## Background
Contract sprayers and large farms need a six-rotor crop-spraying drone that one person can carry by van, unfold at the field edge and refill all day. We make farm-machinery components. Our shops press, weld, machine, mould, cast and coat parts and assemble electronics. Regular suppliers cover composites, forgings, springs, gears, rubber, extrusions, motors and instruments.

## Goals
- Carry 20 litres (20 kg) of spray liquid.
- Weigh no more than 27.5 kg with battery and empty tank.
- Give up to 132 N of thrust per rotor for steering.
- Hover with a full tank on 6,200 W at 51.8 V.
- Empty one full tank on one battery charge.
- Spray at least 3.2 litres a minute at 4 bar, over a 4 m swath from 2 m above the crop, and hold that height over uneven ground.
- Let one person fold it, and change tank and battery, without tools.

## Constraints
- Volume: 20,000 a year.
- Factory cost without battery: 2,500 US dollars at most.
- Width in flight, blades included: 2.8 m at most, for field tracks.
- Folded, blades included: within a floor space of 1.9 m by 0.8 m in a van.
- It takes our existing 14-cell pack: body 246 × 66 × 247 mm, 6.4 kg, 18 Ah, 160 A at most, with a plug that points down.
- Landing with a full tank: 3 g, taken on two legs at worst, then 1 g of rebound.
- Pesticides, liquid fertiliser, dust, rain and daily hosing down must not reach the electronics or attack the seals.

---

## What the load asks of six rotors

The target take-off mass is 27.5 + 20 = 47.5 kg, or 466 N. That is 78 N a rotor in hover, against 132 N for steering. The side arms set the structure: 132 N at 660 mm from the fold gives 87 N·m at each hinge.

Hover power sets the propeller. Six 838 mm discs have 3.3 m² of area, so the ideal power is 466^1.5 / √(2 × 1.2 × 3.3) = 3.6 kW. At an assumed 58% for propeller, motor and controller together, that makes about 6.2 kW. A 762 mm propeller would fold shorter but needs 838/762 = 1.10 times the power, 6.8 kW. A 914 mm one would stretch the aircraft from 2.51 m to about 2.74 m and lengthen every arm. I take 838 mm.

## Getting 2.5 m into a van

Four side arms and two short end arms fold. Two folded side arms must share each flank. In separate lanes, each with a pod 124 mm wide, they would widen the bundle from about 0.60 m to 0.85 m, over the limit. So I stack them: the front hinges sit at 457 mm and the rear ones at 578 mm. The tail arm drops first; then the front arms fold back and pass under the rear arms, which fold forward last. Nylon jaws on the rails hold them. The nose and tail arms drop 75° onto stop pins. With the blades turned in line with the arms, the folded length is 1.66 m.

## A joint that doesn't rattle

A lever clamp is quicker, but play grows as it wears. I use a sleeve that screws along an M45 × 3 ring and wedges on a 2° cone. One more turn takes up 3 × tan 2° = 0.1 mm of radial wear. Eight turns move it 24 mm, clear of its 21 mm overlap on the cone.

The 8 mm pin turns in two bushes with centres 25.5 mm apart. If the pin took the whole moment, each bush would see 87,000 / 25.5 = 3.4 kN, or 95 MPa on 8 × 4.5 mm. That suits bronze-backed PTFE in a joint that is locked under load. The pin is hardened 420 stainless.

## Tubes: price against half a kilo

The arm tubes are 36 × 1.5 mm. At the hinge collar the moment is 132 × 0.607 = 80 N·m, and 80,000 / 1,346 mm³ = 60 MPa. 6061-T6 yields at about 276 MPa. Carbon tubes of the same size would save about 0.56 kg of the 1.31 kg that all six weigh. The cost limit decides for aluminium.

## Drive and its reserve

Each rotor has a frameless outrunner of 100 × 15 mm that drives the propeller directly; a gearbox would add mass and an oil seal in the spray. Peak torque is 2,400 × 0.85 / 340 rad/s = 6 N·m. Each blade swings on an 8 mm pivot between two plates, so it straightens in flight and folds by hand.

The lower of two 6001 bearings is bonded and takes the lift; the upper one floats on a wave washer. The motor controller lies in a tray with a finned lid on the tube just inboard of the motor, in the propeller's wash, which keeps its phase leads short. One casting serves as motor seat and tray.

Six rotors at 46 A would draw 276 A, but the pack gives 160 A. The flight controller therefore holds their sum to 160 A, and 132 N is for steering, not for all six at once.

## A tank that hangs by its shoulders

A tank under the frame would have to be lowered past the legs. Mine drops in from above between two rails 292 mm apart. The belly is 263 mm wide over its beads. The head widens to 364 mm and rests on the rails. Only its weight holds it down, which keeps the change quick. Belly and head hold about 11 and 10 litres.

As the tank comes down, a 12 mm probe finds a 34 mm funnel in its outlet valve and opens a dry-break coupling. The battery drops into guides ahead of the tank. It has one latch, so the other hand stays on the strap.

## Spraying from the arms

A separate boom would be one more thing to fold. Four bars hang under the side arms on 260 mm posts and fold with them. Each bar has two 110° tips of size 01, at 0.45 L/min each at 4 bar; eight give 3.6 L/min. Each bar has its own diaphragm pump, rated 1.5 L/min, and its own meter channel. A scanning radar with a downward altimeter hangs below the tank.

## Frame and legs

The front beam, the rear frame and the hinge roots are A380 die castings, because hinge seats, bosses and cable ways come in one shot. They need draft, even walls and machining only at bores and threads. The rails are extruded channels with a 5 mm lower flange where the legs bolt on.

In a 3 g landing on two legs at 51 kg, each leg takes 750 N. Its foot stands 112 mm to the side of its head. If brace and skid gave no help, the 22 × 1.5 mm tube would see 84 N·m at its head, or 181 MPa, plus 8 MPa of compression. That is still below yield.

## Processes at 20,000 a year

Castings and mouldings repay their tools at this volume. Clamps, bars and blades are PA6-GF30. Jaws and latch are unfilled PA6, because they flex. Covers and pods are ASA for sunlight. The tank is blow-moulded HDPE with its threaded rings welded on, since a 2.5 mm blown wall can't carry a cut thread. Tubes are sawn and drilled in jigs. Gaskets are die-cut.

Motor kits, bearings, pumps, flow meter, coupling, radar modules, antennas, nozzles and fasteners are bought.

## Wires inside, hoses outside

The arms' power and signal leads run inside the tubes and rails, and enter the board bay and the controllers' trays through rubber seals. Hoses are tied outside the tubes, so a leak doesn't fill a tube that holds wires. The main boards sit under a gasketed hood behind the tank.

## Assembly and service

Front beam, its three hinge roots and the rails come first, then the rear frame with its own hinge roots and the power and spray boards, the pumps, the legs and the radar. Arms are built aside with motor, controller and loom, then pinned in. Pods, propellers, seals, flight board and hood follow, and tank and battery go in last. A controller is reached through four lid screws, the main boards through six hood screws. The outlet valve unscrews from outside with its strainer.

## Check against the brief

- **20 litres:** volume met, about 21 litres to the brim; lifting 20 kg is to be tested, because the aircraft is overweight.
- **27.5 kg:** missed. I estimate 31 kg with wires and hoses. Carbon tubes alone would not recover it. The surplus 3.5 kg must come off, and with it whatever the tank latches and stronger controllers add: a weight list has to show where, castings and motors first, and whether carbon tubes earn their price.
- **132 N a rotor:** to be tested. Moist nylon blades may sit right at the limit. Their root stress when moist, with fatigue, must be worked out, and the root thickened if need be.
- **6,200 W hover:** missed at the estimated mass: 6.2 × (51/47.5)^1.5 = 6.9 kW. The pack's 8.3 kW then leaves only about 13% more total thrust, a thin reserve for climbing, and each motor controller carries 22 A against a continuous rating of 20 A. Without the surplus mass, hover falls to 6.2 kW if the assumed 58% holds, and the reserve grows to 21%; a tethered hover and climb with a full tank must confirm that power and prove the reserve enough. The controllers must still be rated for their share of the pack, 160 / 6 = 27 A, with cooling to match.
- **One tank a charge:** to be tested. Four fifths of 932 Wh lasts 6.5 minutes at 6.9 kW; the tank empties in 5.6.
- **3.2 L/min:** met at 3.6 by tip rating, but size 01 tips need a strainer of about 100 mesh, not the model's 50. Swath and height-keeping are to be tested.
- **2.8 m in flight:** met, 2.51 m.
- **1.9 × 0.8 m folded:** met, 1.66 × 0.60 m.
- **Existing pack:** the body fits with 0.5 mm a side; plug and ledges must be checked against its drawing.
- **No tools:** met for arms, tank and battery. The jaws' release force is to be tested, because dry nylon grips harder. Whether one person can lift a full tank of over 20 kg, and 31 − 6.4 = 24.6 kg of aircraft without its battery, is still to be worked out.
- **3 g landing:** to be tested; the leg tube stays below yield, but the joints are unproven. Each upper leg socket's single M6 screw, which could see 84 / 0.015 = 5,600 N, and the rail's flange must be calculated first.
- **1 g rebound:** missed for the tank, which nothing but its weight holds down; to be tested for the battery, which is latched on one side only, so the latch must first be calculated for 6.4 × 9.81 = 63 N. A latch on each rail, caught as the tank comes down and opened by hand, must hold 20 × 9.81 = 196 N plus the empty tank's weight, and stay open once released, so that both hands are free to lift; it will slow the change a little.
- **Hosing and chemicals:** missed for oil-based sprays, otherwise to be tested. There are many cable seals, and each is a possible leak. They and the electronics' gaskets are EPDM, which oil-based sprays swell: a resistant rubber must be chosen. The battery socket opens upward and still needs a cap for hosing.
- **2,500 dollars:** not costed; a priced parts list must settle it before release. Aluminium tubes and shared parts serve it.
- **20,000 a year:** the processes suit it; line capacity is to be tested.

The model that follows still has a loose tank, 20 A controllers and 31 kg of its own to lift. I hold back its release until all three are put right, the finer strainer, resistant seals and socket cap are in, and the sums left open above are done.

design.py (build123d, millimetres) builds the pieces and their assembly, and ends with product, the parts list, where each made piece names the folder of its shop programs. Its other words: bodies: what moves as one, the first standing still; joins: how the copies of a body hold; joints: a tree, each at 0 in the pose drawn; stops: copies that meet at the end of a range; order: each copy with the way it comes from, and how far; show: about six seconds of the product at work; limbs: a latch, tab or flap that bends as part of its piece; carries: the load of its use; yearly: how many are made in a year; spec: the ratings, loads, sizes and flows of such a product; drives: what moves each axis; tools: tool points with their payload; balances: it walks, flies, swims or balances; harnesses: wires and cables with their ends, holds and runs, cut to length. Part 1 of 5:

FILE: design.py
"""Six-rotor crop sprayer with a 20 litre tank. The nose points to -y, so the aircraft's left side is +x."""

import math
from collections import defaultdict, namedtuple
from functools import cache

from build123d import *


DRAFT, CORE_DRAFT, SEAT_DRAFT, GATE_FLAT = 1.5, 2.5, 0.6, 0.4
X, Y, Z = Vector(1, 0, 0), Vector(0, 1, 0), Vector(0, 0, 1)

# Arms. side: the fold goes toward the arm's own +y (1), -y (-1) or down (0); hand: 1 turns anticlockwise from above.
Arm = namedtuple("Arm", "hinge heading length side fold hand azimuth")
SIDE_LENGTH, DIHEDRAL, MOTOR_TILT, TAIL_TURN, END_FOLD = 660, 1.5, 5, 22, 75
PARKED = {"front left": 87.5, "front right": 91}  # where the blades point while a front arm passes under the rear one
FRONT_HINGE, FRONT_SWEEP = (212, -223, 457), 19
REAR_HINGE, REAR_SWEEP = (220, 202, 578), 21
ARMS = {
    "nose": Arm((0, -250, 497), -90, 438, 0, END_FOLD, 1, 0),
    "front left": Arm(FRONT_HINGE, -FRONT_SWEEP, SIDE_LENGTH, 1, 90 + FRONT_SWEEP, -1, -41),
    "rear left": Arm(REAR_HINGE, REAR_SWEEP, SIDE_LENGTH, -1, 90 + REAR_SWEEP, 1, 0),
    "tail": Arm((0, 335, 549), 90, 353, 0, END_FOLD, -1, 0),
    "rear right": Arm((-REAR_HINGE[0], *REAR_HINGE[1:]), 180 - REAR_SWEEP, SIDE_LENGTH, 1, 90 + REAR_SWEEP, 1, 0),
    "front right": Arm((-FRONT_HINGE[0], *FRONT_HINGE[1:]), 180 + FRONT_SWEEP, SIDE_LENGTH, -1, 90 + FRONT_SWEEP, -1, 22),
}

# Fold: x along the arm from the pin, z along the pin, folding toward +y.
TUBE_D, TUBE_WALL, TUBE_SHORT = 36, 1.5, 22
LOCK_D, LOCK_PITCH, LOCK_TURNS = 45, 3, 8  # the sleeve runs on an M45 x 3 ring and wedges on the fork's nose
FORK_FACE, NOSE_END, NOSE_D, NOSE_TAPER, NOSE_CHAMFER, STOCK = 21, 47, 45.4, 2, 1.5, 0.5
FORK_HALF, FORK_FRONT, FORK_GAP, FORK_BACK, FORK_ROOM = 23.5, 16, 16.3, 18.4, 36
TONGUE_R, TONGUE_FLAT, TONGUE_SLOT, TONGUE_WEB = 18, 15, 10, 12
EYE_ROOT = 9  # the radius on which the tongue's eyes run into its web
COLLAR_D, COLLAR_FROM, COLLAR_TO = 40.5, 50, 53
SPIGOT_D, SPIGOT_END, SPIGOT_BORE, RIVET_AT, RIVET_GRIP = 32.8, 112, 27, 102, 5
SLEEVE_FROM, SLEEVE_TO, SLEEVE_D, SLEEVE_RIBS = 26, 72, 52, 16
PIN_D, PIN_HALF, PIN_GROOVE_D, PIN_GROOVE_AT, PIN_GROOVE, PIN_GROOVE_R = 8, 23.5, 5, 19.8, 3.2, 0.5
BUSH_D, BUSH_LENGTH, BUSH_FLANGE = 10, 4.5, 15
END_ROOT, END_ROOM, END_FLANGE, END_FLANGE_HALF, END_BOLTS = 45, 37.5, 7, 27, 21
STOP_AT = 32  # a folded nose or tail arm lies on a second pin, so far out from the first
END_WALL, TOWER_PAD = 5, 6  # walls behind the nose and tail forks, and behind the towers
TOWER_ROOT, TOWER_HALF, TOWER_TOP, TOWER_FOOT, TOWER_STEP, TOWER_WALL = 70, 25, 34, -55, -27, 3.5
TOWER_BRACE = ((-38, TOWER_FOOT), (14, -22))
TOWER_BOLTS = [(y, z) for y in (-20, 20) for z in (22, -42)]
TOWER_DRAIN, TOWER_DRAIN_AT = 4, -64  # at the low end of its chamber
ANTENNA_AT, ANTENNA_THREAD, CABLE_HOLE = -49, 12, 22
# Shoulder rows: x, underside, top, depth forward from the open back.
SHOULDER_ROWS = [(-132, 22, 90, 50), (-112, 21, 88, 50), (-92, 16, 83, 50), (-72, 5, 78, 50), (-52, -10, 72, 49), (-33, -20.5, 62, 48), (-14, -25, 48, 46), (5, -25, 35, 45), (24, -25, 28, 44)]
SHOULDER_ROOT, SHOULDER_BACK, SHOULDER_WALL, SHOULDER_FULL, PIN_RIB = -128, 18, 3.5, 3.2, 12
SHOULDER_BOLTS = [(-116, 27), (-116, 82), (-40, -8), (-40, 57)]

# Arm tip: x along the arm from the motor's axis, z up that axis from the tube's centre.
SEAT_Z, SEAT_FLOOR, SEAT_PLATE, SEAT_WALL = 19, 2.5, 30, 3
TRAY_FROM, TRAY_TO, TRAY_HALF, TRAY_TOP, TRAY_CORNER, PHASE_GAP = -184, -56, 26, 33, 7, 30
LID_TOP, LID_WALL, LID_FINS, LID_FIN_PITCH, LID_FIN = 40, 2, 5, 6, 4
LID_SCREWS = [(x, y) for x in (TRAY_FROM + 5.5, TRAY_TO - 5.5) for y in (5.5 - TRAY_HALF, TRAY_HALF - 5.5)]
ESC_AT, ESC_SIZE, ESC_Z, ESC_FEED, FEED_HOLE, BOARD = -120, (106, 42), 24, -161, 20, 1.6
ESC_SUPPLY, ESC_PHASES, ESC_BUS, ESC_LAMP = [(-37.5, -3.4), (-37.5, 3.4)], [(49, k * 7.2) for k in (-1, 0, 1)], (-43.5, -5.4), (-48.3, -7)
LID_GASKET, LID_PEG, HEAVY_WIRE, ORDER_CABLE, PHASE_Z, LAMP_WAY, FEED_SEAL = 1.5, 5, 4.6, 3, 28, (12, 28, 2), 14.5
LID_RIM = TRAY_TOP + 0.8 * LID_GASKET
ESC_HOLES = [(x, y) for x in (-48.5, 48.5) for y in (-16.5, 16.5)]
POST_AT, CLAMP_AT, CLAMP_BOLT, CLAMP_WIDTH, CLAMP_WALL, CLAMP_GAP, CLAMP_EAR, PEG_D = -95, -32, 25.5, 20, 3.5, 0.15, 5, 5
MOTOR_BOLTS = [(x, y) for x in (-17, 17) for y in (-17, 17)]
BASE_Z, BASE_DISC, BASE_RIM, BASE_D, BASE_HUB_D, BASE_HUB_TOP, BASE_BORE, BASE_WALL = 44, 47, 57, 104, 36, 72, 24, 2.5
BASE_DRAIN, BASE_DRAIN_AT = 8, 24  # between the bolt bosses, for water that comes in through the bell
BEARING = (12, 17.1, 28, 8)  # 6001-2RS: bore, inner ring, outside, width
STATOR_D, STATOR_BORE, STATOR_Z, STATOR_STACK, STATOR_TEETH, STATOR_LEADS, MAGNETS = 100, 66, 59, 15, 36, -41, 42
BELL_D, BELL_Z, BELL_WALL, BELL_HUB_D, BELL_TOP, BELL_VENTS, BELL_SPIGOT, RING_BORE, RING_HEIGHT = 108, 78, 2.5, 36, 86, 6, 3, 104.8, 20
SHAFT_D, SHAFT_HEAD_D, SHAFT_HEAD, SHAFT_END = 11.99, 14, 2, 44.6  # a slip fit; its screw clamps bell, inner rings and spacer
BEARING_SPRING, WAVE_PRESS = 1.5, 0.1  # the lower bearing takes the lift; the upper one floats on a wave washer
BOND = 0.03  # play of a seat that takes retaining compound
PLATE, PLATE_MIDDLE, PLATE_END, HUB_BOLT, PIVOT, PIVOT_D, SHIM = 3, 21, 13, 14, 35, 8, 0.5
EYE_D, EYE, PROP_PITCH, EDGE_LAND, BLADE_SWING = 26, 6, 229, 0.8, (-98, 110)
BLADE_CAMBER = 0.055  # of the chord, for 132 N a rotor at 3,250 rpm
# Blade rows: radius, leading edge, trailing edge, thickness, share of the helix angle, rise. The outer rows are moulded steeper by what they untwist at full speed.
BLADE_ROWS = [(42, 10, -10, 5.4, 0, -1.4), (62, 13, -16, 5.9, 0.25, -1.2), (88, 20, -28, 6, 0.7, -0.5), (118, 26, -45, 6, 1.25, 0), (155, 27, -52, 5.9, 1.45, 0.7), (200, 25, -49, 5.6, 1.55, 2.4),
              (250, 22, -43, 5, 1.6, 5), (300, 19, -36, 4.3, 1.6, 8), (350, 15, -29, 3.5, 1.6, 11), (392, 9, -22, 2.5, 1.6, 14), (419, 1, -16, 1.6, 1.6, 16)]
# Pod rows: height, half length, half width, corner cut.
POD_FOOT, POD_BELT, POD_TOP, POD_WALL, POD_LAP = (-32, 43, 36, 16), (36, 64, 62, 32), (53, 57, 57, 32), 2.6, 1.2
GRILLE, GRILLE_SLOT, GRILLE_Z = range(-21, 22, 6), 2.5, (-20, 16)
POD_SCREWS, POD_TOWER, WINDOW, AERIAL_HOLE = [(0, -22), (0, 22)], 14, (28, 36), 6.5
POD_DRAIN, POD_DRAINS = 5, [(-22, -28), (-22, 28)]  # in the low corner, whichever way the motor leans

# Spray bars hang under the side arms: x from the post, z from the bar's top.
POST_D, POST_WALL, POST_TOP, POST_LENGTH, POST_SOCKET, POST_BOLT, SOCKET_D = 20, 1, -24, 260, -56, 14, 27
BAR_Z, BAR_PLATE, BAR_WIDTH, BAR_DEPTH, BAR_HUB, NOZZLES, NOZZLE_THREAD = -259, 4, 20, 22, 14, (-183, 95), 12
BAR_BOLT, TEE_OUT, HOSE_Z, HOSE_D, SUCTION_D = 6, 21, 14, 8, 12

# Frame, in the product's own coordinates.
RAIL_IN, RAIL_OUT, RAIL_BOTTOM, RAIL_FLOOR, RAIL_TOP, RAIL_WALL, RAIL_END = 146, 176, 468, 473, 514, 3, 234
ARM_LOOM, COAX_D, MAST_LOOM, SEAL_COAX, RAIL_HOLDS, BLOCK, HOSE_TIES = 10.2, 1.4, 3, 8, (-60, 56), 8, (190, 30, -100)
RAIL_LANES = {"battery": (155, 502.5, 12.4), "nose": (166, 492, ARM_LOOM), "front": (156, 481, ARM_LOOM), "signals": (168, 480, 4.4)}  # x, z and bore
BOX_BACK, BOX_HALF, BOX_FRONT_HALF, BOX_BOTTOM, BOX_TOP, BOX_WALL = -159, 96, 80, 464, 552, 3
WING, WING_END, LUG, LUG_END, RAIL_FRONT = 5, -33, 7, -92, -166
HAUNCH, GUSSET, GUSSET_DEPTH, GUSSETS = 40, 4, 31, [(35.5, -94), (73.5, -90)]  # where a wing joins the box; each gusset's height and toe
LUG_BOLTS = [(y, z) for y in (-157, -129, -101) for z in (481, 503)]
BOX_SCREWS = [(x, z) for x in (-68, 68) for z in (BOX_BOTTOM + 7, BOX_TOP - 7)]
OUTLET_Y, OUTLET_SIZE, OUTLET_TOP, OUTLET_EAR = -173, (56, 18, 32), 556, (36, 542)  # battery socket
CAMERA, LAMPS = (41, 495), [(-50, 478), (50, 478)]
EYE_THREAD, EYE_STUD = 8, 8
COVER_RIM, COVER_FRONT, COVER_WALL, COVER_SCREWS = -207, -230, 2.5, [(-56, 528), (56, 528)]
COVER_ARCH = [(66, 455), (57, 506), (30, 509), (30, 528)]
DECK_FRONT, DECK_CORNER, DECK_TOP, DECK_WALL, DECK_FLANGE, DECK_FOOT, DECK_LEDGE = 130, 140, 612, 3, 11, 6, 16
DECK_BOLTS = [(163, 131), (160, 223)]
FLOOR, FLOOR_HALF, BOARD_Z, BAY_VENT = 3, 145.7, 521, (-112, 208)
CRADLE_SCREWS = [(x, 125) for x in (-66, -22, 22, 66)]
FLOOR_SCREWS = [(s * x, y) for s in (-1, 1) for x, y in ((125, 125), (136, 244), (92, 296), (33, 296))]
FLOOR_PORTS = [(s * x, y, d) for x, y, d in ((118, 158, 34), (86, 246, 26)) for s in (1, -1)]
PORT_WAYS = {"battery": (-8, 0), "front": (5, 7.5), "nose": (5, -7.5), "signals": (5, -7.5), "outer pump": (5, -4.5), "inner pump": (-5, -4.5), "sensors": (0, 5.5)}
PUMP_CABLE = 3.9
HOOD_ROWS, HOOD_WALL, HOOD_FLANGE = [(DECK_TOP, 152, 269, 132, 95), (652, 160, 210, 85, 70)], 2.5, 3.5  # height, front, back, half widths there
HOOD_SCREWS = [(s * x, y) for s in (-1, 1) for x, y in ((70, 137.5), (138, 204), (70, 283))]
GASKET, GASKET_ROOM, GASKET_IN, GASKET_WIDTH, FLOOR_SEAL = 2, 1.4, 10, 5, 1.5  # soft closed-cell EPDM sponge (ASTM D1056 2A1), which hood and floor squeeze without bowing off it
POWER_AT, POWER_SIZE = (0, 181), (172, 86)
POWER_HOLES = [(x, y) for x in (-56, 56) for y in (-37, 2)] + [(-24, 37), (24, 37)]
FLIGHT_AT, FLIGHT_SIZE = (0, 182), (84, 64)
FLIGHT_POST, DAMPER, DAMPER_D, DAMPED_PLATE, FLIGHT_SPACER = 45, 8, 7, 2, 5  # the flight board rides on a steel plate on four gel mounts
FLIGHT_HOLES = [(x, y) for x in (-37, 37) for y in (-27, 27)]
LINK_Z, LINK_SIZE, LINK_SCREWS = 580, (56, 10, 36), 20
SPRAY_AT, SPRAY_SIZE = (0, 254), (124, 52)
SPRAY_HOLES = [(x, y) for x in (-57, 57) for y in (-21, 21)]
CLIP_Y, CLIP_Z, CLIP_THICK, CLIP_WALL, CLIP_FOOT, CLIP_THROAT, CLIP_SCREWS = -156, 575, 16, 3, 5, 30.5, (152, 161)
CLIP_REACH, CLIP_JAW, JAW_WIDTH, JAW_ROOT, JAW_SWING = 15, 4.5, 26, (-18, 10), 6.8  # nylon jaws of even wall, which let the arm go at 35 to 40 N even when moist
LOW_CLIP_Y, LOW_CLIP_Z = 178, 453.5  # for the folded front arms
CLIP_OUTLINE = [(RAIL_IN + 1, RAIL_TOP), (RAIL_IN + 1, RAIL_TOP + CLIP_FOOT), (166, RAIL_TOP + CLIP_FOOT), (174, 560), (192, 582), (201, 582), (201, 568), (194.5, 568), (198.5, 549.5), (231, 549.5), (199, RAIL_TOP)]  # a gap frees the lower jaw
CLIP_POCKETS = [[(168.5, 517), (197.5, 517), (213.5, 533.5), (171.5, 533.5)], [(172, 536), (216, 536), (225, 546.5), (196, 546.5), (193.5, 559), (176.5, 559)], [(179, 562), (193, 562), (191.5, 571), (197.5, 571), (197.5, 579), (193, 579)]]
CLIP_GUSSET = [(RAIL_IN + 2, RAIL_TOP + CLIP_FOOT - 1), (167, RAIL_TOP + CLIP_FOOT - 1), (170.5, 538)]
GUIDE_PLATE, GUIDE_WALL, GUIDE_DEPTH, GUIDE_REACH, GUIDE_SCREWS = 5, 3.5, 44, 112, [(158, -12), (158, 12)]
TANK_GUIDE_HALF, TANK_GUIDE_DEPTH, TANK_PLAY, TANK_GUIDE_SCREWS = 94, 14, 1, [(x, y) for x in (152, 166) for y in (-87.5, 87.5)]
LATCH_WIDTH, LATCH_LEAF, LATCH_TOP, LATCH_BARB, LATCH_SWING, LATCH_TAB, LATCH_DROP = 36, 3, 583, 2, 8, 24, 6
PLUG, PLUG_LEAD, PLUG_PLAY = (20, 4, 22), 2, 0.2  # the battery's plug: half sizes and length; lead-in on plug and socket
PACK_Y, PACK_SIZE, PACK_BOTTOM, PACK_LEDGE, PACK_LEDGE_TOP = -115, (246, 66, 247), 336, 5, 550

# Landing gear.
GEAR_Y, LEG_D, LEG_WALL, LEG_FOOT, LEG_HEAD = 3, 22, 1.5, (253, 153, 18), (163, 86, RAIL_BOTTOM)
CUP_D, CUP_FLOOR, CUP_HEIGHT, CUP_BOLT = 30, 8, 40, 27
SKID, SKID_WALL, FOOT, FOOT_SOCKET = (25, 600, 12), 2, (44, 24, 62), 49
SKID_WEB, SKID_CELL, FOOT_SQUEEZE = 1.5, 7, 0.6  # two webs beside the screws keep the skid from being crushed
BRACE_Z, BRACE_D, BRACE_WALL, BRACE_SHORT, BRACE_BOLT = 190, 20, 1.5, 16, 34
TEE_LENGTH, TEE_HEIGHT, TEE_EAR, TEE_BOSS, TEE_WALL = 46, 38, 19, 12.5, 3.5
STRAP_BOLT, STRAP_WIDTH, BRACKET_WIDTH, BRACKET = 18, 20, 58, 4

# Radar: z from the rim of its cover.
RADAR_AT, RADAR_D, RADAR_DEPTH, RADAR_CORNER, RADAR_WALL, RADAR_LID = (0, 10, 157), 136, 111, 14, 2.5, 3
RADAR_POSTS, RADAR_MOTOR_R, RADAR_LEAD = [(x, y) for x in (-20, 20) for y in (-28, 40)], 17, (42, 18)
RADAR_GROMMET = (10, 3)  # hole and bore; it closes round the lead, whose sleeve is filled with butyl there
SCAN_MOTOR, SCAN_HUB, SCAN_BOLT, VANE, PANEL = (44, 24), 6, 10, (80, 72), (76, 8, 52)
PANEL_Z, ALTIMETER, ALTIMETER_Z, ALTIMETER_SCREWS = -65, (44, 26, 14), -97, (-15, 15)  # the altimeter looks down, and balances the panel

# Tank: y from its parting plane. Corner lists give the core that the outer radius is laid round.
TANK_Y, TANK_WALL, TANK_R, TANK_BLEND = 20, 2.5, 12, 2
TANK_HEAD = [(170, 0, 526), (168, 46, 527), (134, 72, 528), (25, 86, 528.5), (170, 0, 664), (168, 46, 662), (134, 72, 672), (25, 86, 686), (112, 0, 692), (108, 70, 688)]
TANK_BELLY = [(116, 0, 248), (114, 58, 250), (98, 73, 251), (116, 0, 560), (114, 58, 560), (98, 73, 560)]
TANK_RECESS = [(-68, 91, 300), (20, 91, 300), (-68, 91, 480), (20, 91, 480), (-98, 120, 270), (50, 120, 270), (-98, 120, 490), (50, 120, 490)]
TANK_BEAD = [(119.5, 0, 262), (119, 14, 263), (119.5, 0, 490), (119, 14, 489)]  # an upright bead on each flank
HANDLE, HANDLE_R = [(-88, 676), (-60, 743), (115, 743), (170, 672)], 7
HANDLE_EYE, HANDLE_HALF = [(-58, 707), (-48, 730), (92, 730), (109, 707)], 8
SUMP_Z, SUMP_R, SUMP_HOLE, OUTLET_SEAL, TANK_FEET, TANK_FOOT = 223, (34, 60), 40, 2, [(x, y) for x in (-96, 96) for y in (-46, 46)], (34, 36)
DRAIN_D, DRAIN_THREAD, DRAIN_PITCH, DRAIN_RING, DRAIN_GRIP = 50, 42, 2, 10, 6  # the outlet valve unscrews from outside, with the strainer on it
PROBE_D, PROBE_TOP, FUNNEL_D, FUNNEL_TOP, VALVE_TOP = 12, 19, 34, 3, 36  # the dock's probe enters a funnel in the valve; heights over the sump
FILLER_TOP, FILLER_TILT, NECK_D, NECK_END, NECK_ROOT = (-161, 0, 741), 30, 100, -8, -95
CAP_THREAD, CAP_PITCH, CAP_TURNS, CAP_D, CAP_HEIGHT, CAP_TOP, CAP_RIBS, CAP_SEAL, RING_LENGTH, VENT_D = 108, 3, 7, 113.4, 25, 3, 12, 2, 26, 8

# Pumps and plumbing.
CRADLE_Y, CRADLE_HALF, CRADLE_NECK, CRADLE_BOTTOM, CRADLE_SHOULDER, CRADLE_WING, CRADLE_SHEET = 140, 122, 80, 350, 466, 240, 2.5
PUMP_X, PUMP_Y, PUMP_Z, PUMP_D, PUMP_HEIGHT, PUMP_BOLTS, PUMP_PORT = (84, 28, -28, -84), 185, 378, 50, 108, (24, 72), 16
METER_AT, METER_SIZE, METER_IN, METER_OUT, METER_SCREWS = (0, 272), (150, 26, 62), (63, 21, -21, -63), (22, 46), 68

# ---------------------------------------------------------------- features

PITCH = {3: 0.5, 4: 0.7, 5: 0.8, 6: 1, 8: 1.25}
CLEAR = {3: 3.4, 4: 4.5, 5: 5.5, 6: 6.6}
Bore = namedtuple("Bore", "at along d depth tap tap_depth pitch ream countersink", defaults=(None,) * 5)
CUT = Mode.SUBTRACT


def tan(degrees):
    return math.tan(math.radians(degrees))


def spot(frame, x=0, y=0, z=0):
    """A point of a frame, in the coordinates that the frame stands in."""
    return (frame * Pos(x, y, z)).position


def heading(frame, way):
    return spot(frame, *way) - spot(frame)


def sided(side, point):
    """A point of the left side (1), or its twin on the right (-1)."""
    x, y, z = point
    return Vector(side * x, y, z)


def both(points, axes):
    """The points with their mirror images in the named axes."""
    for axis in axes:
        points = [*points, *(tuple(-v if k == "xyz".index(axis) else v for k, v in enumerate(p)) for p in points)]
    return sorted(set(points))


def round_about(radius, count, first=0):
    return [tuple((X * radius).rotate(Axis.Z, first + k * 360 / count))[:2] for k in range(count)]


def outline(points, corner=0):
    turning = sum(a[0] * b[1] - b[0] * a[1] for a, b in zip(points, [*points[1:], points[0]]))
    with BuildSketch() as sketch:
        Polygon(*(points if turning > 0 else points[::-1]), align=None)
        if corner:
            fillet(sketch.vertices(), corner)
    return sketch.sketch


def oblong(x0, x1, y0, y1, corner=0):
    return outline([(x0, y0), (x1, y0), (x1, y1), (x0, y1)], corner)


def symmetric(half, corner=0):
    return outline([*half, *((-x, y) for x, y in half[::-1])], corner)


def inset(shape, by):
    with BuildSketch() as sketch:
        add(shape)
        offset(amount=-by, kind=Kind.INTERSECTION)
    return sketch.sketch


def pad(shape, start, end, lean=0, plane=Plane.XY, mode=Mode.ADD):
    """Extrudes a sketch between two heights over a plane; its walls lean in by the draft angle on the way."""
    way = Z if end > start else -Z
    with BuildPart() as prism:
        extrude(shape, abs(end - start), dir=way)
        if lean:
            draft(prism.faces().filter_by(Plane.XY, reverse=True), Plane((0, 0, 0), z_dir=way), lean)
    add(plane.location * Pos(0, 0, start) * prism.part, mode=mode)


def boss(places, d, start, end, draft=0, plane=Plane.XY, mode=Mode.ADD):
    """Round bosses or holes, d across at their start."""
    height = abs(end - start)
    one = Solid.make_cone(d / 2, d / 2 - height * tan(draft), height) if draft else Solid.make_cylinder(d / 2, height)
    add([plane.location * Pos(x, y, start) * Rot(180 * (end < start), 0, 0) * one for x, y in places], mode=mode)


def wall_boss(place, toward, d, start, end, plane=Plane.XY, mode=Mode.ADD):
    """A boss that runs on into the wall beside it, and widens toward its end."""
    way = Vector(toward)
    with BuildSketch() as sketch:
        with Locations(Vector(place) + way / 2):
            SlotCenterToCenter(way.length, d, math.degrees(math.atan2(way.Y, way.X)))
    pad(sketch.sketch, start, end, -SEAT_DRAFT, plane, mode)


def turned(profile, plane=Plane.XY, mode=Mode.ADD):
    """Revolves (radius, height) corners about the plane's normal."""
    revolve(plane.location * (Plane.XZ * outline(profile)), Axis(plane.origin, plane.z_dir), mode=mode)


def lump(corners, radius=0, mode=Mode.ADD):
    """A faceted body over its corners, grown by the radius that rounds its edges."""
    with BuildPart() as body:
        ConvexPolyhedron(corners)
        if radius:
            offset(amount=radius)
    add(body.part, mode=mode)


def trim(point, outward):
    """Cuts off what lies beyond a plane."""
    split(bisect_by=Plane(point, z_dir=outward), keep=Keep.BOTTOM)


def gate_flat(gate, outward, *pulls):
    """The small flat on which a runner is cut off flush"""
    for pull in pulls:
        trim(gate, outward + pull * tan(SEAT_DRAFT))


def tapped(at, along, size, depth, pitch=None):
    step = pitch or PITCH[size]
    return Bore(at, along, size - step, depth + 3 * step, size, depth, pitch)


def drill(bores):
    """Drilled, reamed, tapped and countersunk holes, with the drill's point."""
    holes = []
    for b in bores:
        r = (b.ream or b.d) / 2
        mouth = b.tap / 2 if b.tap else r
        profile = [(0, 0), (b.countersink / 2, 0), (mouth, b.countersink / 2 - mouth)] if b.countersink else [(0, 0), (mouth, 0)]
        profile += [(mouth, b.tap_depth), (r, b.tap_depth)] if b.tap else []
        with BuildPart() as hole:
            turned([*profile, (r, b.depth), (0, b.depth + 0.6 * r)], Plane(b.at, z_dir=b.along))
        holes.append(hole.part)
    if holes:
        add(holes, mode=CUT)


def other_hand(piece, about):
    with BuildPart() as part:
        add(piece)
        mirror(about=about, mode=Mode.REPLACE)
    return part.part


def tube(d, wall, length, bores):
    with BuildPart() as part:
        with BuildSketch():
            Circle(d / 2)
            Circle(d / 2 - wall, mode=CUT)
        extrude(amount=length)
        drill(bores)
    return part.part


def ring(bore, d, height):
    return tube(d, (d - bore) / 2, height, [])


CENTRE = [(0, 0)]
FRONT = Plane.XZ  # sketches in x and z; heights run toward -y
SIDE = Plane.YZ  # sketches in y and z; heights run along x

# ---------------------------------------------------------------- datum frames


def hinge_frame(arm):
    return Pos(arm.hinge) * Rot(0, 0, arm.heading) * Rot(0, -DIHEDRAL, 0)


def fold_frame(arm):
    return hinge_frame(arm) * Rot({1: 0, -1: 180, 0: -90}[arm.side], 0, 0)


def tip_frame(arm):
    return hinge_frame(arm) * Pos(arm.length, 0, 0) * Rot(-MOTOR_TILT * arm.side, 0, 0)


def rotor_frame(arm):
    return tip_frame(arm) * Rot(0, 0, arm.azimuth - arm.heading)


def facing(at, way):
    """A place whose z points along a way."""
    return Plane(at, z_dir=way).location


NOSE, TAIL, WING_FRAME = (hinge_frame(ARMS[name]) for name in ("nose", "tail", "front left"))
FILLER = Pos(FILLER_TOP) * Rot(0, -FILLER_TILT, 0)
LEG_RUN = Vector(LEG_HEAD) - Vector(LEG_FOOT)
LEG_LEAN, LEG_SPLAY, LEG_LENGTH = LEG_RUN.get_angle(Z), LEG_RUN.get_angle(X) - 90, LEG_RUN.length - 2 * CUP_FLOOR
KNEE = Vector(LEG_FOOT) + LEG_RUN * ((BRACE_Z - LEG_FOOT[2]) / LEG_RUN.Z)
BRACE_LENGTH = round(2 * (KNEE.X - BRACE_SHORT))
BRACKET_Z = BRACE_Z - BRACE_D / 2 - BRACKET
FLOOR_Z = RAIL_TOP - FLOOR
FLIGHT_Z = BOARD_Z + BOARD + FLIGHT_POST + DAMPER + DAMPED_PLATE + FLIGHT_SPACER


def wing_y(x):
    """Where the back of the front beam's wing lies at x."""
    corner = spot(WING_FRAME, 0, SHOULDER_BACK + WING)
    return corner.Y + (corner.X - x) * tan(FRONT_SWEEP)


# ---------------------------------------------------------------- folds


@cache
def fork_pocket(room=FORK_ROOM):
    """The channel in which the knuckle's tongue lies, open toward the fold."""
    with BuildPart() as part:
        with BuildSketch(SIDE.offset(-room - 5)):
            with BuildLine():
                heel, mouth = (-9, FORK_GAP - 9 * tan(DRAFT)), (70, FORK_GAP + 70 * tan(DRAFT))
                Polyline(heel, mouth, (mouth[0], -mouth[1]), (heel[0], -heel[1]))
                ThreePointArc((heel[0], -heel[1]), (-FORK_BACK, 0), heel)
            make_face()
        extrude(amount=room + NOSE_END + 15, dir=X)
        trim((-room, 0, 0), (-1, -tan(CORE_DRAFT), 0))
    return part.part


def on_cone(x):
    """Radius and place of the locking cone."""
    return NOSE_D / 2 + (NOSE_END - x) * tan(NOSE_TAPER), x


def fork_nose():
    turned([(0, FORK_FACE - 4), on_cone(FORK_FACE - 1), on_cone(NOSE_END - NOSE_CHAMFER), (NOSE_D / 2 - NOSE_CHAMFER, NOSE_END), (0, NOSE_END + 2)], SIDE)


def fork_barrel(root):
    half, edge = FORK_HALF - 2, FORK_FACE - 2
    rows = [(0, half, edge), (FORK_FRONT - 2, half - 0.4, edge - 0.4), (-10.5, half - 0.3, edge - 0.3), (-half, 9, edge - 0.6)]
    lump(both([(x, y, z) for y, z, end in rows for x in (-root, end)], "z"), 2)


FORK_BORES = [Bore((0, SHOULDER_BACK, PIN_GROOVE_AT), -Y, 2.5, 18, 3, 16.5), Bore((0, 0, 41), -Z, PIN_D - 0.2, 72, ream=PIN_D)]
END_STOP = Vector(STOP_AT, math.sqrt(TONGUE_R**2 - (TONGUE_SLOT + TONGUE_FLAT * tan(DRAFT)) ** 2) + PIN_D / 2).rotate(Axis.Z, END_FOLD)
END_FORK_BOLTS = [(y, z) for y in (-END_BOLTS, END_BOLTS) for z in (-END_BOLTS, END_BOLTS)]
END_FORK_BORES = [Bore((-END_ROOT, 0, 0), X, CABLE_HOLE, 11), *(Bore((-END_ROOT, y, z), X, 4.2, 11, 5, 9) for y, z in END_FORK_BOLTS),
                  Bore(END_STOP + Z * (FORK_HALF + 1), -Z, PIN_D - 0.2, 2 * FORK_HALF + 4, ream=PIN_D)]


@cache
def end_fork_casting():
    with BuildPart() as part:
        fork_barrel(END_ROOT)
        half, face = END_FLANGE_HALF - 2, END_FLANGE - END_ROOT - 2
        lump(both([(-END_ROOT - 2, 0, half), (-END_ROOT - 2, half, half - 0.6), (face, 0, half), (face - 0.6, half, half - 0.6)], "yz"), 2)
        trim((-END_ROOT, 0, 0), -X)
        ear = (((-14, 5.6), FORK_FRONT - 6, FORK_HALF - 2.3), ((-6, 5.2), END_STOP.Y + 2.5, FORK_HALF - 2.6), ((-2.5, 2.2), END_STOP.Y + 5.5, FORK_HALF - 2.7))
        lump(both([(END_STOP.X + x, y, z) for span, y, z in ear for x in span], "z"), 2)  # ears for the stop pin
        fork_nose()
        add(fork_pocket(END_ROOM), mode=CUT)
    return part.part


def make_end_fork():
    with BuildPart() as part:
        add(end_fork_casting())
        drill(FORK_BORES + END_FORK_BORES)
    return part.part


TOWER_BORES = [Bore((ANTENNA_AT, 0, TOWER_TOP), -Z, ANTENNA_THREAD - 1, 9, ANTENNA_THREAD, 7, 1), *(tapped((-TOWER_ROOT, y, z), X, 5, 13) for y, z in TOWER_BOLTS),
               Bore((TOWER_DRAIN_AT, 0, TOWER_FOOT), Z, TOWER_DRAIN, TOWER_WALL + 1.5)]


@cache
def tower_chamber():
    """The hollow that a side core leaves in the tower, less the four bolt bosses."""
    (knee, foot), (toe, rise) = TOWER_BRACE
    half, mouth, top = TOWER_HALF - TOWER_WALL, -TOWER_ROOT - 1, TOWER_TOP - TOWER_WALL
    with BuildPart() as part:
        pad(oblong(-half, half, foot + 16, top, 3), mouth, TOWER_STEP - TOWER_WALL - 1, DRAFT, SIDE)
        lump(both([(mouth, half - 0.4, foot + TOWER_WALL), (knee - 1, half - 1.3, foot + TOWER_WALL + 1), (toe - 8, half - 2.4, rise - 1.5), (toe - 8, half - 2.4, rise + 1.2), (mouth, half - 0.4, rise + 3)], "y"))
        for y, z in TOWER_BOLTS:
            wall_boss((y, z), (y, 0), 8.4, mouth, 0, SIDE, CUT)
    return part.part


@cache
def tower_casting():
    (knee, foot), (toe, rise) = TOWER_BRACE
    half, root, lean = TOWER_HALF - 3, -TOWER_ROOT - 4, 0.6
    with BuildPart() as part:
        head = [(root, TOWER_TOP - 3, -1), (TOWER_STEP - 3, TOWER_TOP - 3, -1), (TOWER_STEP - 3, rise - 12, 1), (root, rise - 12, 1)]
        lump(both([p for x, z, s in head for p in ((x, 0, z), (x - lean, half, z + s * lean))], "y"), 3)
        brace = [(root, foot + 3, 1), (knee - 1, foot + 3, 1), (toe - 3, rise + 1, 0), (root, rise + 1.6, -1)]
        lump(both([p for x, z, s in brace for p in ((x, 0, z), (x - 2 * lean, half - 0.5, z + s * lean))], "y"), 3)
        fork_barrel(TOWER_ROOT)
        trim((-TOWER_ROOT, 0, 0), -X)
        fork_nose()
        add([fork_pocket(), tower_chamber()], mode=CUT)
    return part.part


@cache
def make_right_tower():
    with BuildPart() as part:
        add(tower_casting())
        drill(FORK_BORES + TOWER_BORES)
    return part.part


def make_left_tower():
    return other_hand(make_right_tower(), Plane.XZ)


@cache
def shoulder_body(wall=0):
    """The cranked shoulder's skin or, with a wall, the room inside it."""
    with BuildPart() as part:
        for k, (x, low, high, depth) in enumerate(SHOULDER_ROWS):
            before, after = SHOULDER_ROWS[max(k - 1, 0)], SHOULDER_ROWS[min(k + 1, len(SHOULDER_ROWS) - 1)]
            under, over = (wall * math.hypot(1, (after[i] - before[i]) / (after[0] - before[0])) for i in (1, 2))
            middle, half = (low + under + high - over) / 2, (high - over - low - under) / 2
            back, reach = SHOULDER_BACK + bool(wall), depth - wall + bool(wall)
            flank = [(back - reach * f, (half - reach * f * tan(DRAFT)) * (1 - f**SHOULDER_FULL) ** (1 / SHOULDER_FULL)) for f in (0, 0.2, 0.4, 0.6, 0.78, 0.91, 0.98)]
            with BuildSketch(SIDE.offset(x)):
                with BuildLine():
                    arch = Spline([*((y, middle + z) for y, z in flank), (back - reach, middle), *((y, middle - z) for y, z in flank[::-1])])
                    Line(arch @ 1, arch @ 0)
                make_face()
        loft()
    return part.part


@cache
def shoulder_room():
    with BuildPart() as part:
        add(shoulder_body(SHOULDER_WALL))
        trim((FORK_FACE - 5, 0, 0), (1, -tan(DRAFT), 0))
        for place, toward in zip(SHOULDER_BOLTS, ((-1, -12), (1, 12), (-5, -11), (5, 11))):
            wall_boss(place, toward, 8.6, -SHOULDER_BACK - 2, 40, FRONT, CUT)
        for inner, outer in ((FORK_GAP - 0.8, FORK_HALF), (0.8 - FORK_GAP, -60)):  # cheeks
            pad(oblong(-PIN_RIB / 2 - 2, FORK_FACE, inner, outer), 40, -SHOULDER_BACK - 2, 1, FRONT, CUT)
    return part.part


SHOULDER_PLAN = [(SHOULDER_ROOT - 0.5, 40), (SHOULDER_ROOT + 1.5, -40), (FORK_FACE - 1, -40), (FORK_FACE, 0), (FORK_FACE - 1, 40)]
SHOULDER_BORES = [tapped((x, SHOULDER_BACK, z), -Y, 5, 13) for x, z in SHOULDER_BOLTS]
SHOULDER_GATE = (-5, SHOULDER_BACK, SHOULDER_ROWS[-1][1] + 0.1)


@cache
def shoulder_casting():
    with BuildPart() as part:
        add(shoulder_body())
        pad(outline(SHOULDER_PLAN), -40, 100, mode=Mode.INTERSECT)
        gate_flat(SHOULDER_GATE, -Z, -Y)
        fork_nose()
        add(shoulder_room(), mode=CUT)
        add(fork_pocket() & Solid.make_box(80, 120, 60, Plane((-PIN_RIB, -40, -30))), mode=CUT)
    return part.part


@cache
def make_left_shoulder():
    with BuildPart() as part:
        add(shoulder_casting())
        drill(FORK_BORES + SHOULDER_BORES)
    return part.part


def make_right_shoulder():
    return other_hand(make_left_shoulder(), Plane.XZ)


@cache
def knuckle_channel():
    """The cable way through the tongue, and the gap between its two eyes."""
    with BuildPart() as part:
        half = TONGUE_SLOT + 30 * tan(DRAFT)
        pad(oblong(-40, COLLAR_FROM - 2, -half, half, 3), -30, TONGUE_WEB - 2, DRAFT, FRONT)
        pad(oblong(-40, 9, -half, half, EYE_ROOT), -30, 30, DRAFT, FRONT)
    return part.part


def knuckle_core(mode=CUT):
    turned([(0, COLLAR_FROM - 5), (TONGUE_SLOT - 0.7, COLLAR_FROM - 5), (TONGUE_SLOT - 0.3, COLLAR_FROM), (SPIGOT_BORE / 2 - 1.2, COLLAR_FROM + 4), (SPIGOT_BORE / 2, SPIGOT_END + 2), (0, SPIGOT_END + 2)], SIDE, mode)


KNUCKLE_PROFILE = [(SPIGOT_D / 2 - 1, SPIGOT_END), (SPIGOT_D / 2, SPIGOT_END - 1), (SPIGOT_D / 2, COLLAR_TO), (COLLAR_D / 2, COLLAR_TO), (COLLAR_D / 2, COLLAR_FROM - 1.5)]
KNUCKLE_BORES = [Bore((0, 0, TONGUE_R), -Z, BUSH_D - 0.2, 2 * TONGUE_R, ream=BUSH_D), Bore((RIVET_AT, TUBE_D / 2, 0), -Y, 4.1, TUBE_D)]


@cache
def knuckle_casting():
    collar, spigot = COLLAR_D / 2 + STOCK, SPIGOT_D / 2 + STOCK
    with BuildPart() as part:
        with BuildSketch():
            with BuildLine():
                eye = CenterArc((0, 0), TONGUE_R, 90, 90)
                Polyline(eye @ 1, (COLLAR_FROM, 0), (COLLAR_FROM, TONGUE_R), eye @ 0)
            make_face()
        revolve(axis=Axis.X)
        for _, y, z in both([(0, tan(SEAT_DRAFT), 1)], "yz"):
            trim((0, 0, z * TONGUE_FLAT), (0, y, z))
        turned([(0, COLLAR_FROM - 2), (TONGUE_FLAT - 1, COLLAR_FROM - 2), (collar, COLLAR_FROM), (collar, COLLAR_TO + STOCK), (spigot, COLLAR_TO + 0.8), (spigot, SPIGOT_END + STOCK), (0, SPIGOT_END + STOCK)], SIDE)
        add(knuckle_channel(), mode=CUT)
        knuckle_core()
    return part.part


def make_knuckle():
    with BuildPart() as part:
        add(knuckle_casting())
        turned([(0, SPIGOT_END), *KNUCKLE_PROFILE, (COLLAR_D, COLLAR_FROM), (COLLAR_D, SPIGOT_END + 5), (0, SPIGOT_END + 5)], SIDE, CUT)
        drill(KNUCKLE_BORES)
    return part.part


LOCK_RING = [(LOCK_D / 2 - 2, SLEEVE_TO), (LOCK_D / 2, SLEEVE_TO - 2), (LOCK_D / 2, COLLAR_TO)]
LOCK_RING_BORE = TUBE_D + 0.2


def make_lock_ring():
    with BuildPart() as part:
        turned([(LOCK_RING_BORE / 2, SLEEVE_TO), *LOCK_RING, (LOCK_RING_BORE / 2, COLLAR_TO)])
    return part.part


@cache
def sleeve_moulding():
    core = (LOCK_D - LOCK_PITCH) / 2 - 0.2
    with BuildPart() as part:
        boss(CENTRE, SLEEVE_D, SLEEVE_FROM, SLEEVE_TO, SEAT_DRAFT)
        chamfer(part.edges().sort_by(Axis.Z)[-1], 0.8)
        for x, y in round_about(SLEEVE_D / 2, SLEEVE_RIBS):
            pad(outline([(-2.6, -2.6), (1.2, -1.3), (1.2, 1.3), (-2.6, 2.6)]), SLEEVE_FROM, SLEEVE_TO - 4, SEAT_DRAFT, Plane((x, y, 0), x_dir=(x, y, 0)))
        turned([(0, SLEEVE_FROM), on_cone(SLEEVE_FROM), on_cone(COLLAR_FROM), (core, COLLAR_TO), (core - 0.2, SLEEVE_TO), (0, SLEEVE_TO)], mode=CUT)
    return part.part


def make_lock_sleeve():
    with BuildPart() as part:
        add(sleeve_moulding())
        boss(CENTRE, LOCK_D, NOSE_END, SLEEVE_TO, mode=CUT)
    return part.part


PIN_FIT = PIN_D - 0.04  # running clearance in the bushes


def make_hinge_pin():
    with BuildPart() as part:
        Cylinder(PIN_FIT / 2, 2 * PIN_HALF)
        chamfer(part.edges().filter_by(GeomType.CIRCLE).sort_by(Axis.Z)[0], 0.8)
        add(Pos(0, 0, PIN_GROOVE_AT - PIN_GROOVE / 2) * ring(PIN_GROOVE_D, PIN_D + 2, PIN_GROOVE), mode=CUT)
        fillet(part.edges().filter_by(GeomType.CIRCLE).group_by(SortBy.RADIUS)[0], PIN_GROOVE_R)
    return part.part


def arm_tube_sizes(arm):
    """Length and holes of an arm's tube: z from the knuckle's collar, y toward the fold."""
    motor, r = arm.length - COLLAR_TO, TUBE_D / 2
    up = Y.rotate(Axis.Z, arm.side * (90 - MOTOR_TILT)) if arm.side else -Y
    pegs = [Bore(Z * (motor + x) - up * r, up, PEG_D + 0.2, 4) for x in (POST_AT, CLAMP_AT)]
    return motor - TUBE_SHORT, [Bore((0, r, RIVET_AT - COLLAR_TO), -Y, 4.2, TUBE_D + 1), Bore(Z * (motor + ESC_FEED) + up * r, -up, FEED_HOLE, 6), *pegs]


def make_side_tube_a():
    return tube(TUBE_D, TUBE_WALL, *arm_tube_sizes(ARMS["front left"]))


def make_side_tube_b():
    return tube(TUBE_D, TUBE_WALL, *arm_tube_sizes(ARMS["front right"]))


def make_nose_tube():
    return tube(TUBE_D, TUBE_WALL, *arm_tube_sizes(ARMS["nose"]))


def make_tail_tube():
    return tube(TUBE_D, TUBE_WALL, *arm_tube_sizes(ARMS["tail"]))


# ---------------------------------------------------------------- arm tips

CLAMP_SCREWS = [(x, y) for x in (POST_AT, CLAMP_AT) for y in (-CLAMP_BOLT, CLAMP_BOLT)]
ESC_SCREWS = [(ESC_AT + x, y) for x, y in ESC_HOLES]
SEAT_BORES = [*(Bore((x, y, BASE_Z), -Z, CLEAR[4], BASE_Z - SEAT_Z + 1) for x, y in MOTOR_BOLTS), *(tapped((x, y, CLAMP_GAP), Z, 4, 12) for x, y in CLAMP_SCREWS + POD_SCREWS),
              *(tapped((x, y, TRAY_TOP), -Z, 3, 8) for x, y in LID_SCREWS), *(tapped((x, y, ESC_Z), -Z, 3, 6.5) for x, y in ESC_SCREWS)]


def tray_outline():
    return oblong(TRAY_FROM, TRAY_TO, -TRAY_HALF, TRAY_HALF, TRAY_CORNER)


@cache
def seat_casting():
    floor = SEAT_Z + SEAT_FLOOR
    with BuildPart() as part:
        pad(tray_outline(), SEAT_Z, TRAY_TOP, DRAFT)
        pad(inset(tray_outline(), SEAT_WALL - 0.5), TRAY_TOP, floor, CORE_DRAFT, mode=CUT)
        pad(oblong(TRAY_TO - 6, TRAY_TO + 6, -PHASE_GAP / 2, PHASE_GAP / 2), TRAY_TOP, floor, CORE_DRAFT, mode=CUT)
        pad(oblong(TRAY_TO - 4, SEAT_PLATE - 4, -SEAT_PLATE + 4, SEAT_PLATE - 4, 6), SEAT_Z, floor, DRAFT)
        boss(LID_SCREWS, 8.6, floor, TRAY_TOP, DRAFT)
        boss(ESC_SCREWS, 7, floor, ESC_Z, CORE_DRAFT)
        boss(MOTOR_BOLTS, 9.2, floor, BASE_Z, DRAFT)
        for _, y in MOTOR_BOLTS[:2]:  # webs from the tray to the motor posts
            lump([(x, y + s * half, z) for s in (-1, 1) for x, z, half in ((TRAY_TO - 2, floor - 1, 1.9), (17, floor - 1, 1.9), (16, BASE_Z - 4, 1.3), (-17, BASE_Z - 4, 1.3), (TRAY_TO - 2, TRAY_TOP - 2.75, 1.6))])
        for x in (POST_AT, CLAMP_AT):  # saddles
            pad(oblong(x - 9, x + 9, -CLAMP_BOLT - 6, CLAMP_BOLT + 6, 5), SEAT_Z, floor, DRAFT)
            pad(oblong(x - 3, x + 3, -CLAMP_BOLT - 1, CLAMP_BOLT + 1), SEAT_Z, CLAMP_GAP, DRAFT)
        boss(CLAMP_SCREWS, 9.2, SEAT_Z, CLAMP_GAP, DRAFT)
        boss(POD_SCREWS, 8, SEAT_Z, CLAMP_GAP, 1)
        boss([(ESC_FEED, 0)], FEED_HOLE, floor, SEAT_Z, 3, mode=CUT)
        boss(CENTRE, TUBE_D, TRAY_FROM, -TUBE_SHORT, plane=SIDE, mode=CUT)
    return part.part


def make_motor_seat():
    with BuildPart() as part:
        add(seat_casting())
        drill(SEAT_BORES)
    return part.part


LID_BORES = [Bore((x, y, LID_TOP), -Z, CLEAR[3], LID_TOP - TRAY_TOP + 1) for x, y in LID_SCREWS]


@cache
def esc_lid_skin():
    with BuildPart() as part:
        pad(inset(tray_outline(), 0.4), LID_RIM, LID_TOP, CORE_DRAFT)
        chamfer(part.edges().group_by(Axis.Z)[-1], 0.8)
        for k in range(LID_FINS):
            x = POST_AT + (k - LID_FINS // 2) * LID_FIN_PITCH
            pad(oblong(x - 1.2, x + 1.2, 5 - TRAY_HALF, TRAY_HALF - 5, 1), LID_TOP, LID_TOP + LID_FIN, 4)
    return part.part


@cache
def esc_lid_casting():
    with BuildPart() as part:
        add(esc_lid_skin())
        pad(inset(tray_outline(), 0.4 + LID_WALL), LID_RIM, LID_TOP - LID_WALL, 4, mode=CUT)
        boss(LID_SCREWS, 7.6, LID_TOP - LID_WALL, LID_RIM, 3)
        boss(LID_SCREWS, LID_PEG, LID_RIM, TRAY_TOP, 3)  # set the gasket's squeeze
    return part.part


def make_esc_lid():
    with BuildPart() as part:
        add(esc_lid_casting())
        drill(LID_BORES)
    return part.part


def tray_window():
    """The lid gasket's inner corners, which pass inside the screws."""
    long, wide, cut = (TRAY_TO - TRAY_FROM) / 2 - SEAT_WALL, TRAY_HALF - SEAT_WALL, 12
    half = [(long - cut, -wide), (long, cut - wide), (long, wide - cut), (long - cut, wide)]
    return [(ESC_AT + s * x, s * y) for s in (1, -1) for x, y in half]


def make_esc_gasket():
    with BuildPart() as part:
        pad(inset(tray_outline(), 0.4) - outline(tray_window(), 2), 0, LID_GASKET)
        boss(LID_SCREWS, LID_PEG, 0, LID_GASKET, mode=CUT)
    return part.part


def make_phase_seal():
    """Fills the gap in the tray's end wall. A knife slit, left undrawn, leads to each way of the rubber seals"""
    floor, half, inner = SEAT_Z + SEAT_FLOOR, PHASE_GAP / 2, TRAY_TO - SEAT_WALL
    with BuildPart() as part:
        pad(symmetric([(half + 0.2 - (TRAY_TOP - floor) * tan(CORE_DRAFT), floor), (half + 0.2, TRAY_TOP)]), inner, TRAY_TO, plane=SIDE)
        pad(oblong(-half - 1, half + 1, floor, TRAY_TOP), inner - 1.5, inner, plane=SIDE)
        for y, z, d in [LAMP_WAY, *((y, PHASE_Z, HEAVY_WIRE) for _, y in ESC_PHASES)]:
            boss([(y, z)], d, inner - 2, TRAY_TO, plane=SIDE, mode=CUT)
    return part.part


def cable_plug(hole, depth, ways, cup=0, squeeze=0.6):
    """A rubber plug, squeezed in its hole, that closes round each cable (x, y, d); bundles are filled with butyl there. z = 0 is under its flange"""
    r = hole / 2 + squeeze
    with BuildPart() as part:
        turned([(0, -depth), (hole / 2 - 0.6, -depth), (r, 1 - depth), (r, 0), (r + 1.5, 0), (r + 1.5, 1.2), (0, 1.2)])
        if cup:
            boss(CENTRE, hole - 3, 1.2, -cup, 3, mode=CUT)
        for x, y, d in ways:
            boss([(x, y)], d, -depth, 2, mode=CUT)
    return part.part


FEED_WAYS = [*((ESC_AT - ESC_FEED + x, y, HEAVY_WIRE) for x, y in ESC_SUPPLY), (ESC_AT - ESC_FEED + ESC_BUS[0], 0, ORDER_CABLE)]


def make_feed_grommet():
    """Lines the holes in the tray's floor and in the tube."""
    depth = SEAT_Z + SEAT_FLOOR - FEED_SEAL
    return cable_plug(FEED_HOLE, depth + 2, FEED_WAYS, depth - 2, 0.2)


def half_clamp(d, bolt, width, top):
    """A strap under a tube along x, with two ears."""
    r = d / 2 + CLAMP_WALL
    boss(CENTRE, 2 * r, -width, width, plane=SIDE)
    pad(oblong(-width / 2, width / 2, -2 * r, 2 * r), top, -2 * r, DRAFT, mode=Mode.INTERSECT)
    pad(oblong(-width / 2, width / 2, -bolt - 6, bolt + 6, 5), top, -CLAMP_EAR, 1)
    boss([(0, -bolt), (0, bolt)], CLEAR[4], top, top - CLAMP_EAR, mode=CUT)

def clamp_seat():
    boss(CENTRE, TUBE_D, -40, 40, plane=SIDE, mode=CUT)
    boss(CENTRE, PEG_D, -TUBE_D / 2 - 0.5, -TUBE_D / 2 + TUBE_WALL, 3)  # sets the motor's tilt


def make_tube_clamp():
    with BuildPart() as part:
        half_clamp(TUBE_D, CLAMP_BOLT, CLAMP_WIDTH, -CLAMP_GAP)
        clamp_seat()
    return part.part


def cross_bore(z, d=SOCKET_D, side=Y):
    return Bore(side * (d / 2 + 1) + Z * z, -side, 4.2, d + 2)


POST_CLAMP_BORES = [cross_bore(POST_TOP - POST_BOLT, side=X)]
POST_END = POST_TOP - POST_LENGTH - BAR_Z
POST_BORES = [cross_bore(z, POST_D, X) for z in (BAR_BOLT - POST_END, POST_LENGTH - POST_BOLT)]
BAR_BORES = [cross_bore(BAR_BOLT, side=X)]


@cache
def post_clamp_moulding():
    with BuildPart() as coring:
        boss(CENTRE, POST_D - 2 * POST_WALL + 0.5, POST_TOP, 0, 1)
        boss(CENTRE, TUBE_D + 5, -20, 20, plane=SIDE, mode=CUT)
    with BuildPart() as part:
        half_clamp(TUBE_D, CLAMP_BOLT, SOCKET_D + 3, -CLAMP_GAP)
        boss(CENTRE, SOCKET_D + 0.5, -14, POST_SOCKET, SEAT_DRAFT)
        boss(CENTRE, POST_D + 0.1, POST_TOP, POST_SOCKET, -SEAT_DRAFT, mode=CUT)
        add(coring.part, mode=CUT)
        clamp_seat()
    return part.part


def make_post_clamp():
    with BuildPart() as part:
        add(post_clamp_moulding())
        drill(POST_CLAMP_BORES)
    return part.part


def make_drop_post():
    return tube(POST_D, POST_WALL, POST_LENGTH, POST_BORES)


@cache
def spray_bar_moulding():
    inner, outer = NOZZLES
    with BuildPart() as part:
        pad(oblong(inner, outer, -BAR_WIDTH / 2, BAR_WIDTH / 2), -BAR_PLATE, 0, DRAFT)
        pad(oblong(-8, 8, -TEE_OUT - 7, TEE_OUT + 7, 5), -BAR_PLATE, 0, 1)
        boss([(x, 0) for x in NOZZLES], 24, -BAR_PLATE, 0, DRAFT)
        lump(both([(inner + 16, 2.2, -BAR_PLATE), (outer - 16, 2.2, -BAR_PLATE), (inner + 28, 1.7, -BAR_DEPTH), (outer - 28, 1.7, -BAR_DEPTH)], "y"))
        for end in (BAR_HUB, POST_END - 3):
            boss(CENTRE, SOCKET_D + 0.1, -BAR_PLATE, end, SEAT_DRAFT)
        boss(CENTRE, POST_D + 0.1, POST_END, BAR_HUB, -SEAT_DRAFT, mode=CUT)
        boss([(x, 0) for x in NOZZLES], NOZZLE_THREAD + 0.4, 0, -BAR_PLATE, 1, mode=CUT)
        boss([(0, -TEE_OUT), (0, TEE_OUT)], CLEAR[4], 0, -BAR_PLATE, mode=CUT)
    return part.part


def make_spray_bar():
    with BuildPart() as part:
        add(spray_bar_moulding())
        drill(BAR_BORES)
    return part.part


def pod_corners(row, by=0):
    z, long, wide, cut = row
    return both([(long - by, wide - cut - by * tan(22.5), z), (long - cut - by * tan(22.5), wide - by, z)], "xy")


def pod_outline(row, by):
    return outline(sorted((p[:2] for p in pod_corners(row, by)), key=lambda p: math.atan2(p[1], p[0])))


def pod_row(low, high, z):
    return tuple(a + (b - a) * (z - low[0]) / (high[0] - low[0]) for a, b in zip(low, high))


LAMP_FACE = Plane((pod_row(POD_FOOT, POD_BELT, -4)[1], 0, -4), x_dir=Y, z_dir=(POD_BELT[0] - POD_FOOT[0], 0, POD_FOOT[1] - POD_BELT[1]))


def lamp_window(mode=CUT):
    pad(oblong(-WINDOW[0] / 2, WINDOW[0] / 2, -4 - WINDOW[1] / 2, -4 + WINDOW[1] / 2, 3), 38, 100, plane=SIDE, mode=mode)


def grille(side, mode=CUT):
    """Cooling slots in a flank of the pod."""
    for x in GRILLE:
        pad(oblong(x - GRILLE_SLOT / 2, x + GRILLE_SLOT / 2, *GRILLE_Z, 1), side * (POD_FOOT[2] - 1), side * 100, -SEAT_DRAFT, BACK, mode)


def tray_notch(start, end):
    pad(oblong(-90, -44, -TRAY_HALF - 1.5, TRAY_HALF + 1.5), start, end, 1, mode=CUT)


@cache
def pod_skin():
    with BuildPart() as part:
        lump(pod_corners(POD_FOOT) + pod_corners(POD_BELT))
        chamfer(part.edges().group_by(Axis.Z)[0], 1.5)
        boss(POD_SCREWS, POD_TOWER - 5, CLAMP_GAP - 3, POD_FOOT[0], -1, mode=CUT)
    return part.part


def make_motor_pod():
    floor, belt = POD_FOOT[0] + POD_WALL, POD_BELT[0]
    with BuildPart() as part:
        add(pod_skin())
        lump(pod_corners(pod_row(POD_FOOT, POD_BELT, floor), POD_WALL) + pod_corners(POD_BELT, POD_WALL), mode=CUT)
        pad(pod_outline(POD_BELT, POD_WALL - 1.1) - pod_outline(POD_BELT, POD_WALL), belt, belt + POD_LAP)
        boss(POD_SCREWS, POD_TOWER - 1, CLAMP_GAP, floor, -1)
        boss(POD_SCREWS, POD_TOWER - 5, CLAMP_GAP - 3, POD_FOOT[0], -1, mode=CUT)
        boss(POD_SCREWS, CLEAR[4], CLAMP_GAP, CLAMP_GAP - 3, mode=CUT)
        boss(CENTRE, AERIAL_HOLE, floor, POD_FOOT[0], mode=CUT)  # SMA bulkhead hole
        boss(POD_DRAINS, POD_DRAIN, POD_FOOT[0], floor, -1, mode=CUT)
        tray_notch(belt + 2, SEAT_Z - 1)
        lump(both([(x, y, z) for x in (-90, -40) for y, z in ((TUBE_D / 2 + 2, SEAT_Z), (TUBE_D / 2 + 1, -9), (9, -TUBE_D / 2 - 1))], "y"), mode=CUT)
        lamp_window()
        for side in (-1, 1):
            grille(side)
    return part.part


COLLAR_GATE = (0, POD_BELT[2] - GATE_FLAT, POD_BELT[0])


@cache
def collar_skin():
    with BuildPart() as part:
        lump(pod_corners(POD_BELT) + pod_corners(POD_TOP))
    return part.part


def make_pod_collar():
    belt, top = POD_BELT[0], POD_TOP[0]
    with BuildPart() as part:
        add(collar_skin())
        lump(pod_corners(POD_BELT, POD_WALL) + pod_corners(pod_row(POD_BELT, POD_TOP, top - 2), POD_WALL), mode=CUT)
        pad(pod_outline(POD_BELT, POD_WALL - 1.2), belt, belt + POD_LAP, mode=CUT)
        boss(CENTRE, BASE_D + 2, top - 3, top, mode=CUT)
        tray_notch(belt - 1, top + 1)
        gate_flat(COLLAR_GATE, Y, Z)
    return part.part


def make_lamp_lens():
    """z = 0 is the pod's outer face."""
    wide, high = WINDOW[0] / 2, WINDOW[1] / 2
    wall = POD_WALL * LAMP_FACE.z_dir.X
    with BuildPart() as part:
        pad(oblong(-wide - 3, wide + 3, -high - 4, high + 5, 3), -wall, -wall - 1.5, 3)
        pad(oblong(0.2 - wide, wide - 0.2, -high, high - 0.3, 3.5), -wall, 0, 3)
    return part.part


# ---------------------------------------------------------------- motors and propellers

BASE_BORES = [tapped((x, y, BASE_Z), Z, 4, 11.5) for x, y in MOTOR_BOLTS]
BASE_GATE, BELL_GATE, BLADE_GATE = (BASE_D / 2 - GATE_FLAT, 0, BASE_DISC), (BELL_D / 2 - GATE_FLAT, 0, BELL_Z), (GATE_FLAT - EYE_D / 2, 0, BLADE_ROWS[0][5])
STATOR_TOP = STATOR_Z + STATOR_STACK
STATOR_SEAT = [(STATOR_BORE / 2 - 0.6, STATOR_TOP), (STATOR_BORE / 2 - 0.02, STATOR_TOP - 0.6), (STATOR_BORE / 2 - 0.02, STATOR_Z), (STATOR_BORE / 2 + 2.5, STATOR_Z)]


def bearing_seat(face, inward):
    r, depth = ((BEARING[2] + BOND) / 2, BEARING[3]) if inward > 0 else ((BEARING[2] + 0.01) / 2, BEARING[3] + BEARING_SPRING)  # for a 6001: bonded below, H7 above
    return [(r + 0.5, face), (r, face + inward * 0.5), (r, face + inward * depth), (BASE_BORE / 2 - 1, face + inward * depth)]


def vents(inner, outer, count, spoke):
    with BuildSketch() as sketch:
        Circle(outer)
        Circle(inner, mode=CUT)
        with PolarLocations((inner + outer) / 2, count, 180 / count):
            Rectangle(outer - inner + 4, spoke, mode=CUT)
        fillet(sketch.vertices(), 2.5)
    return sketch.sketch
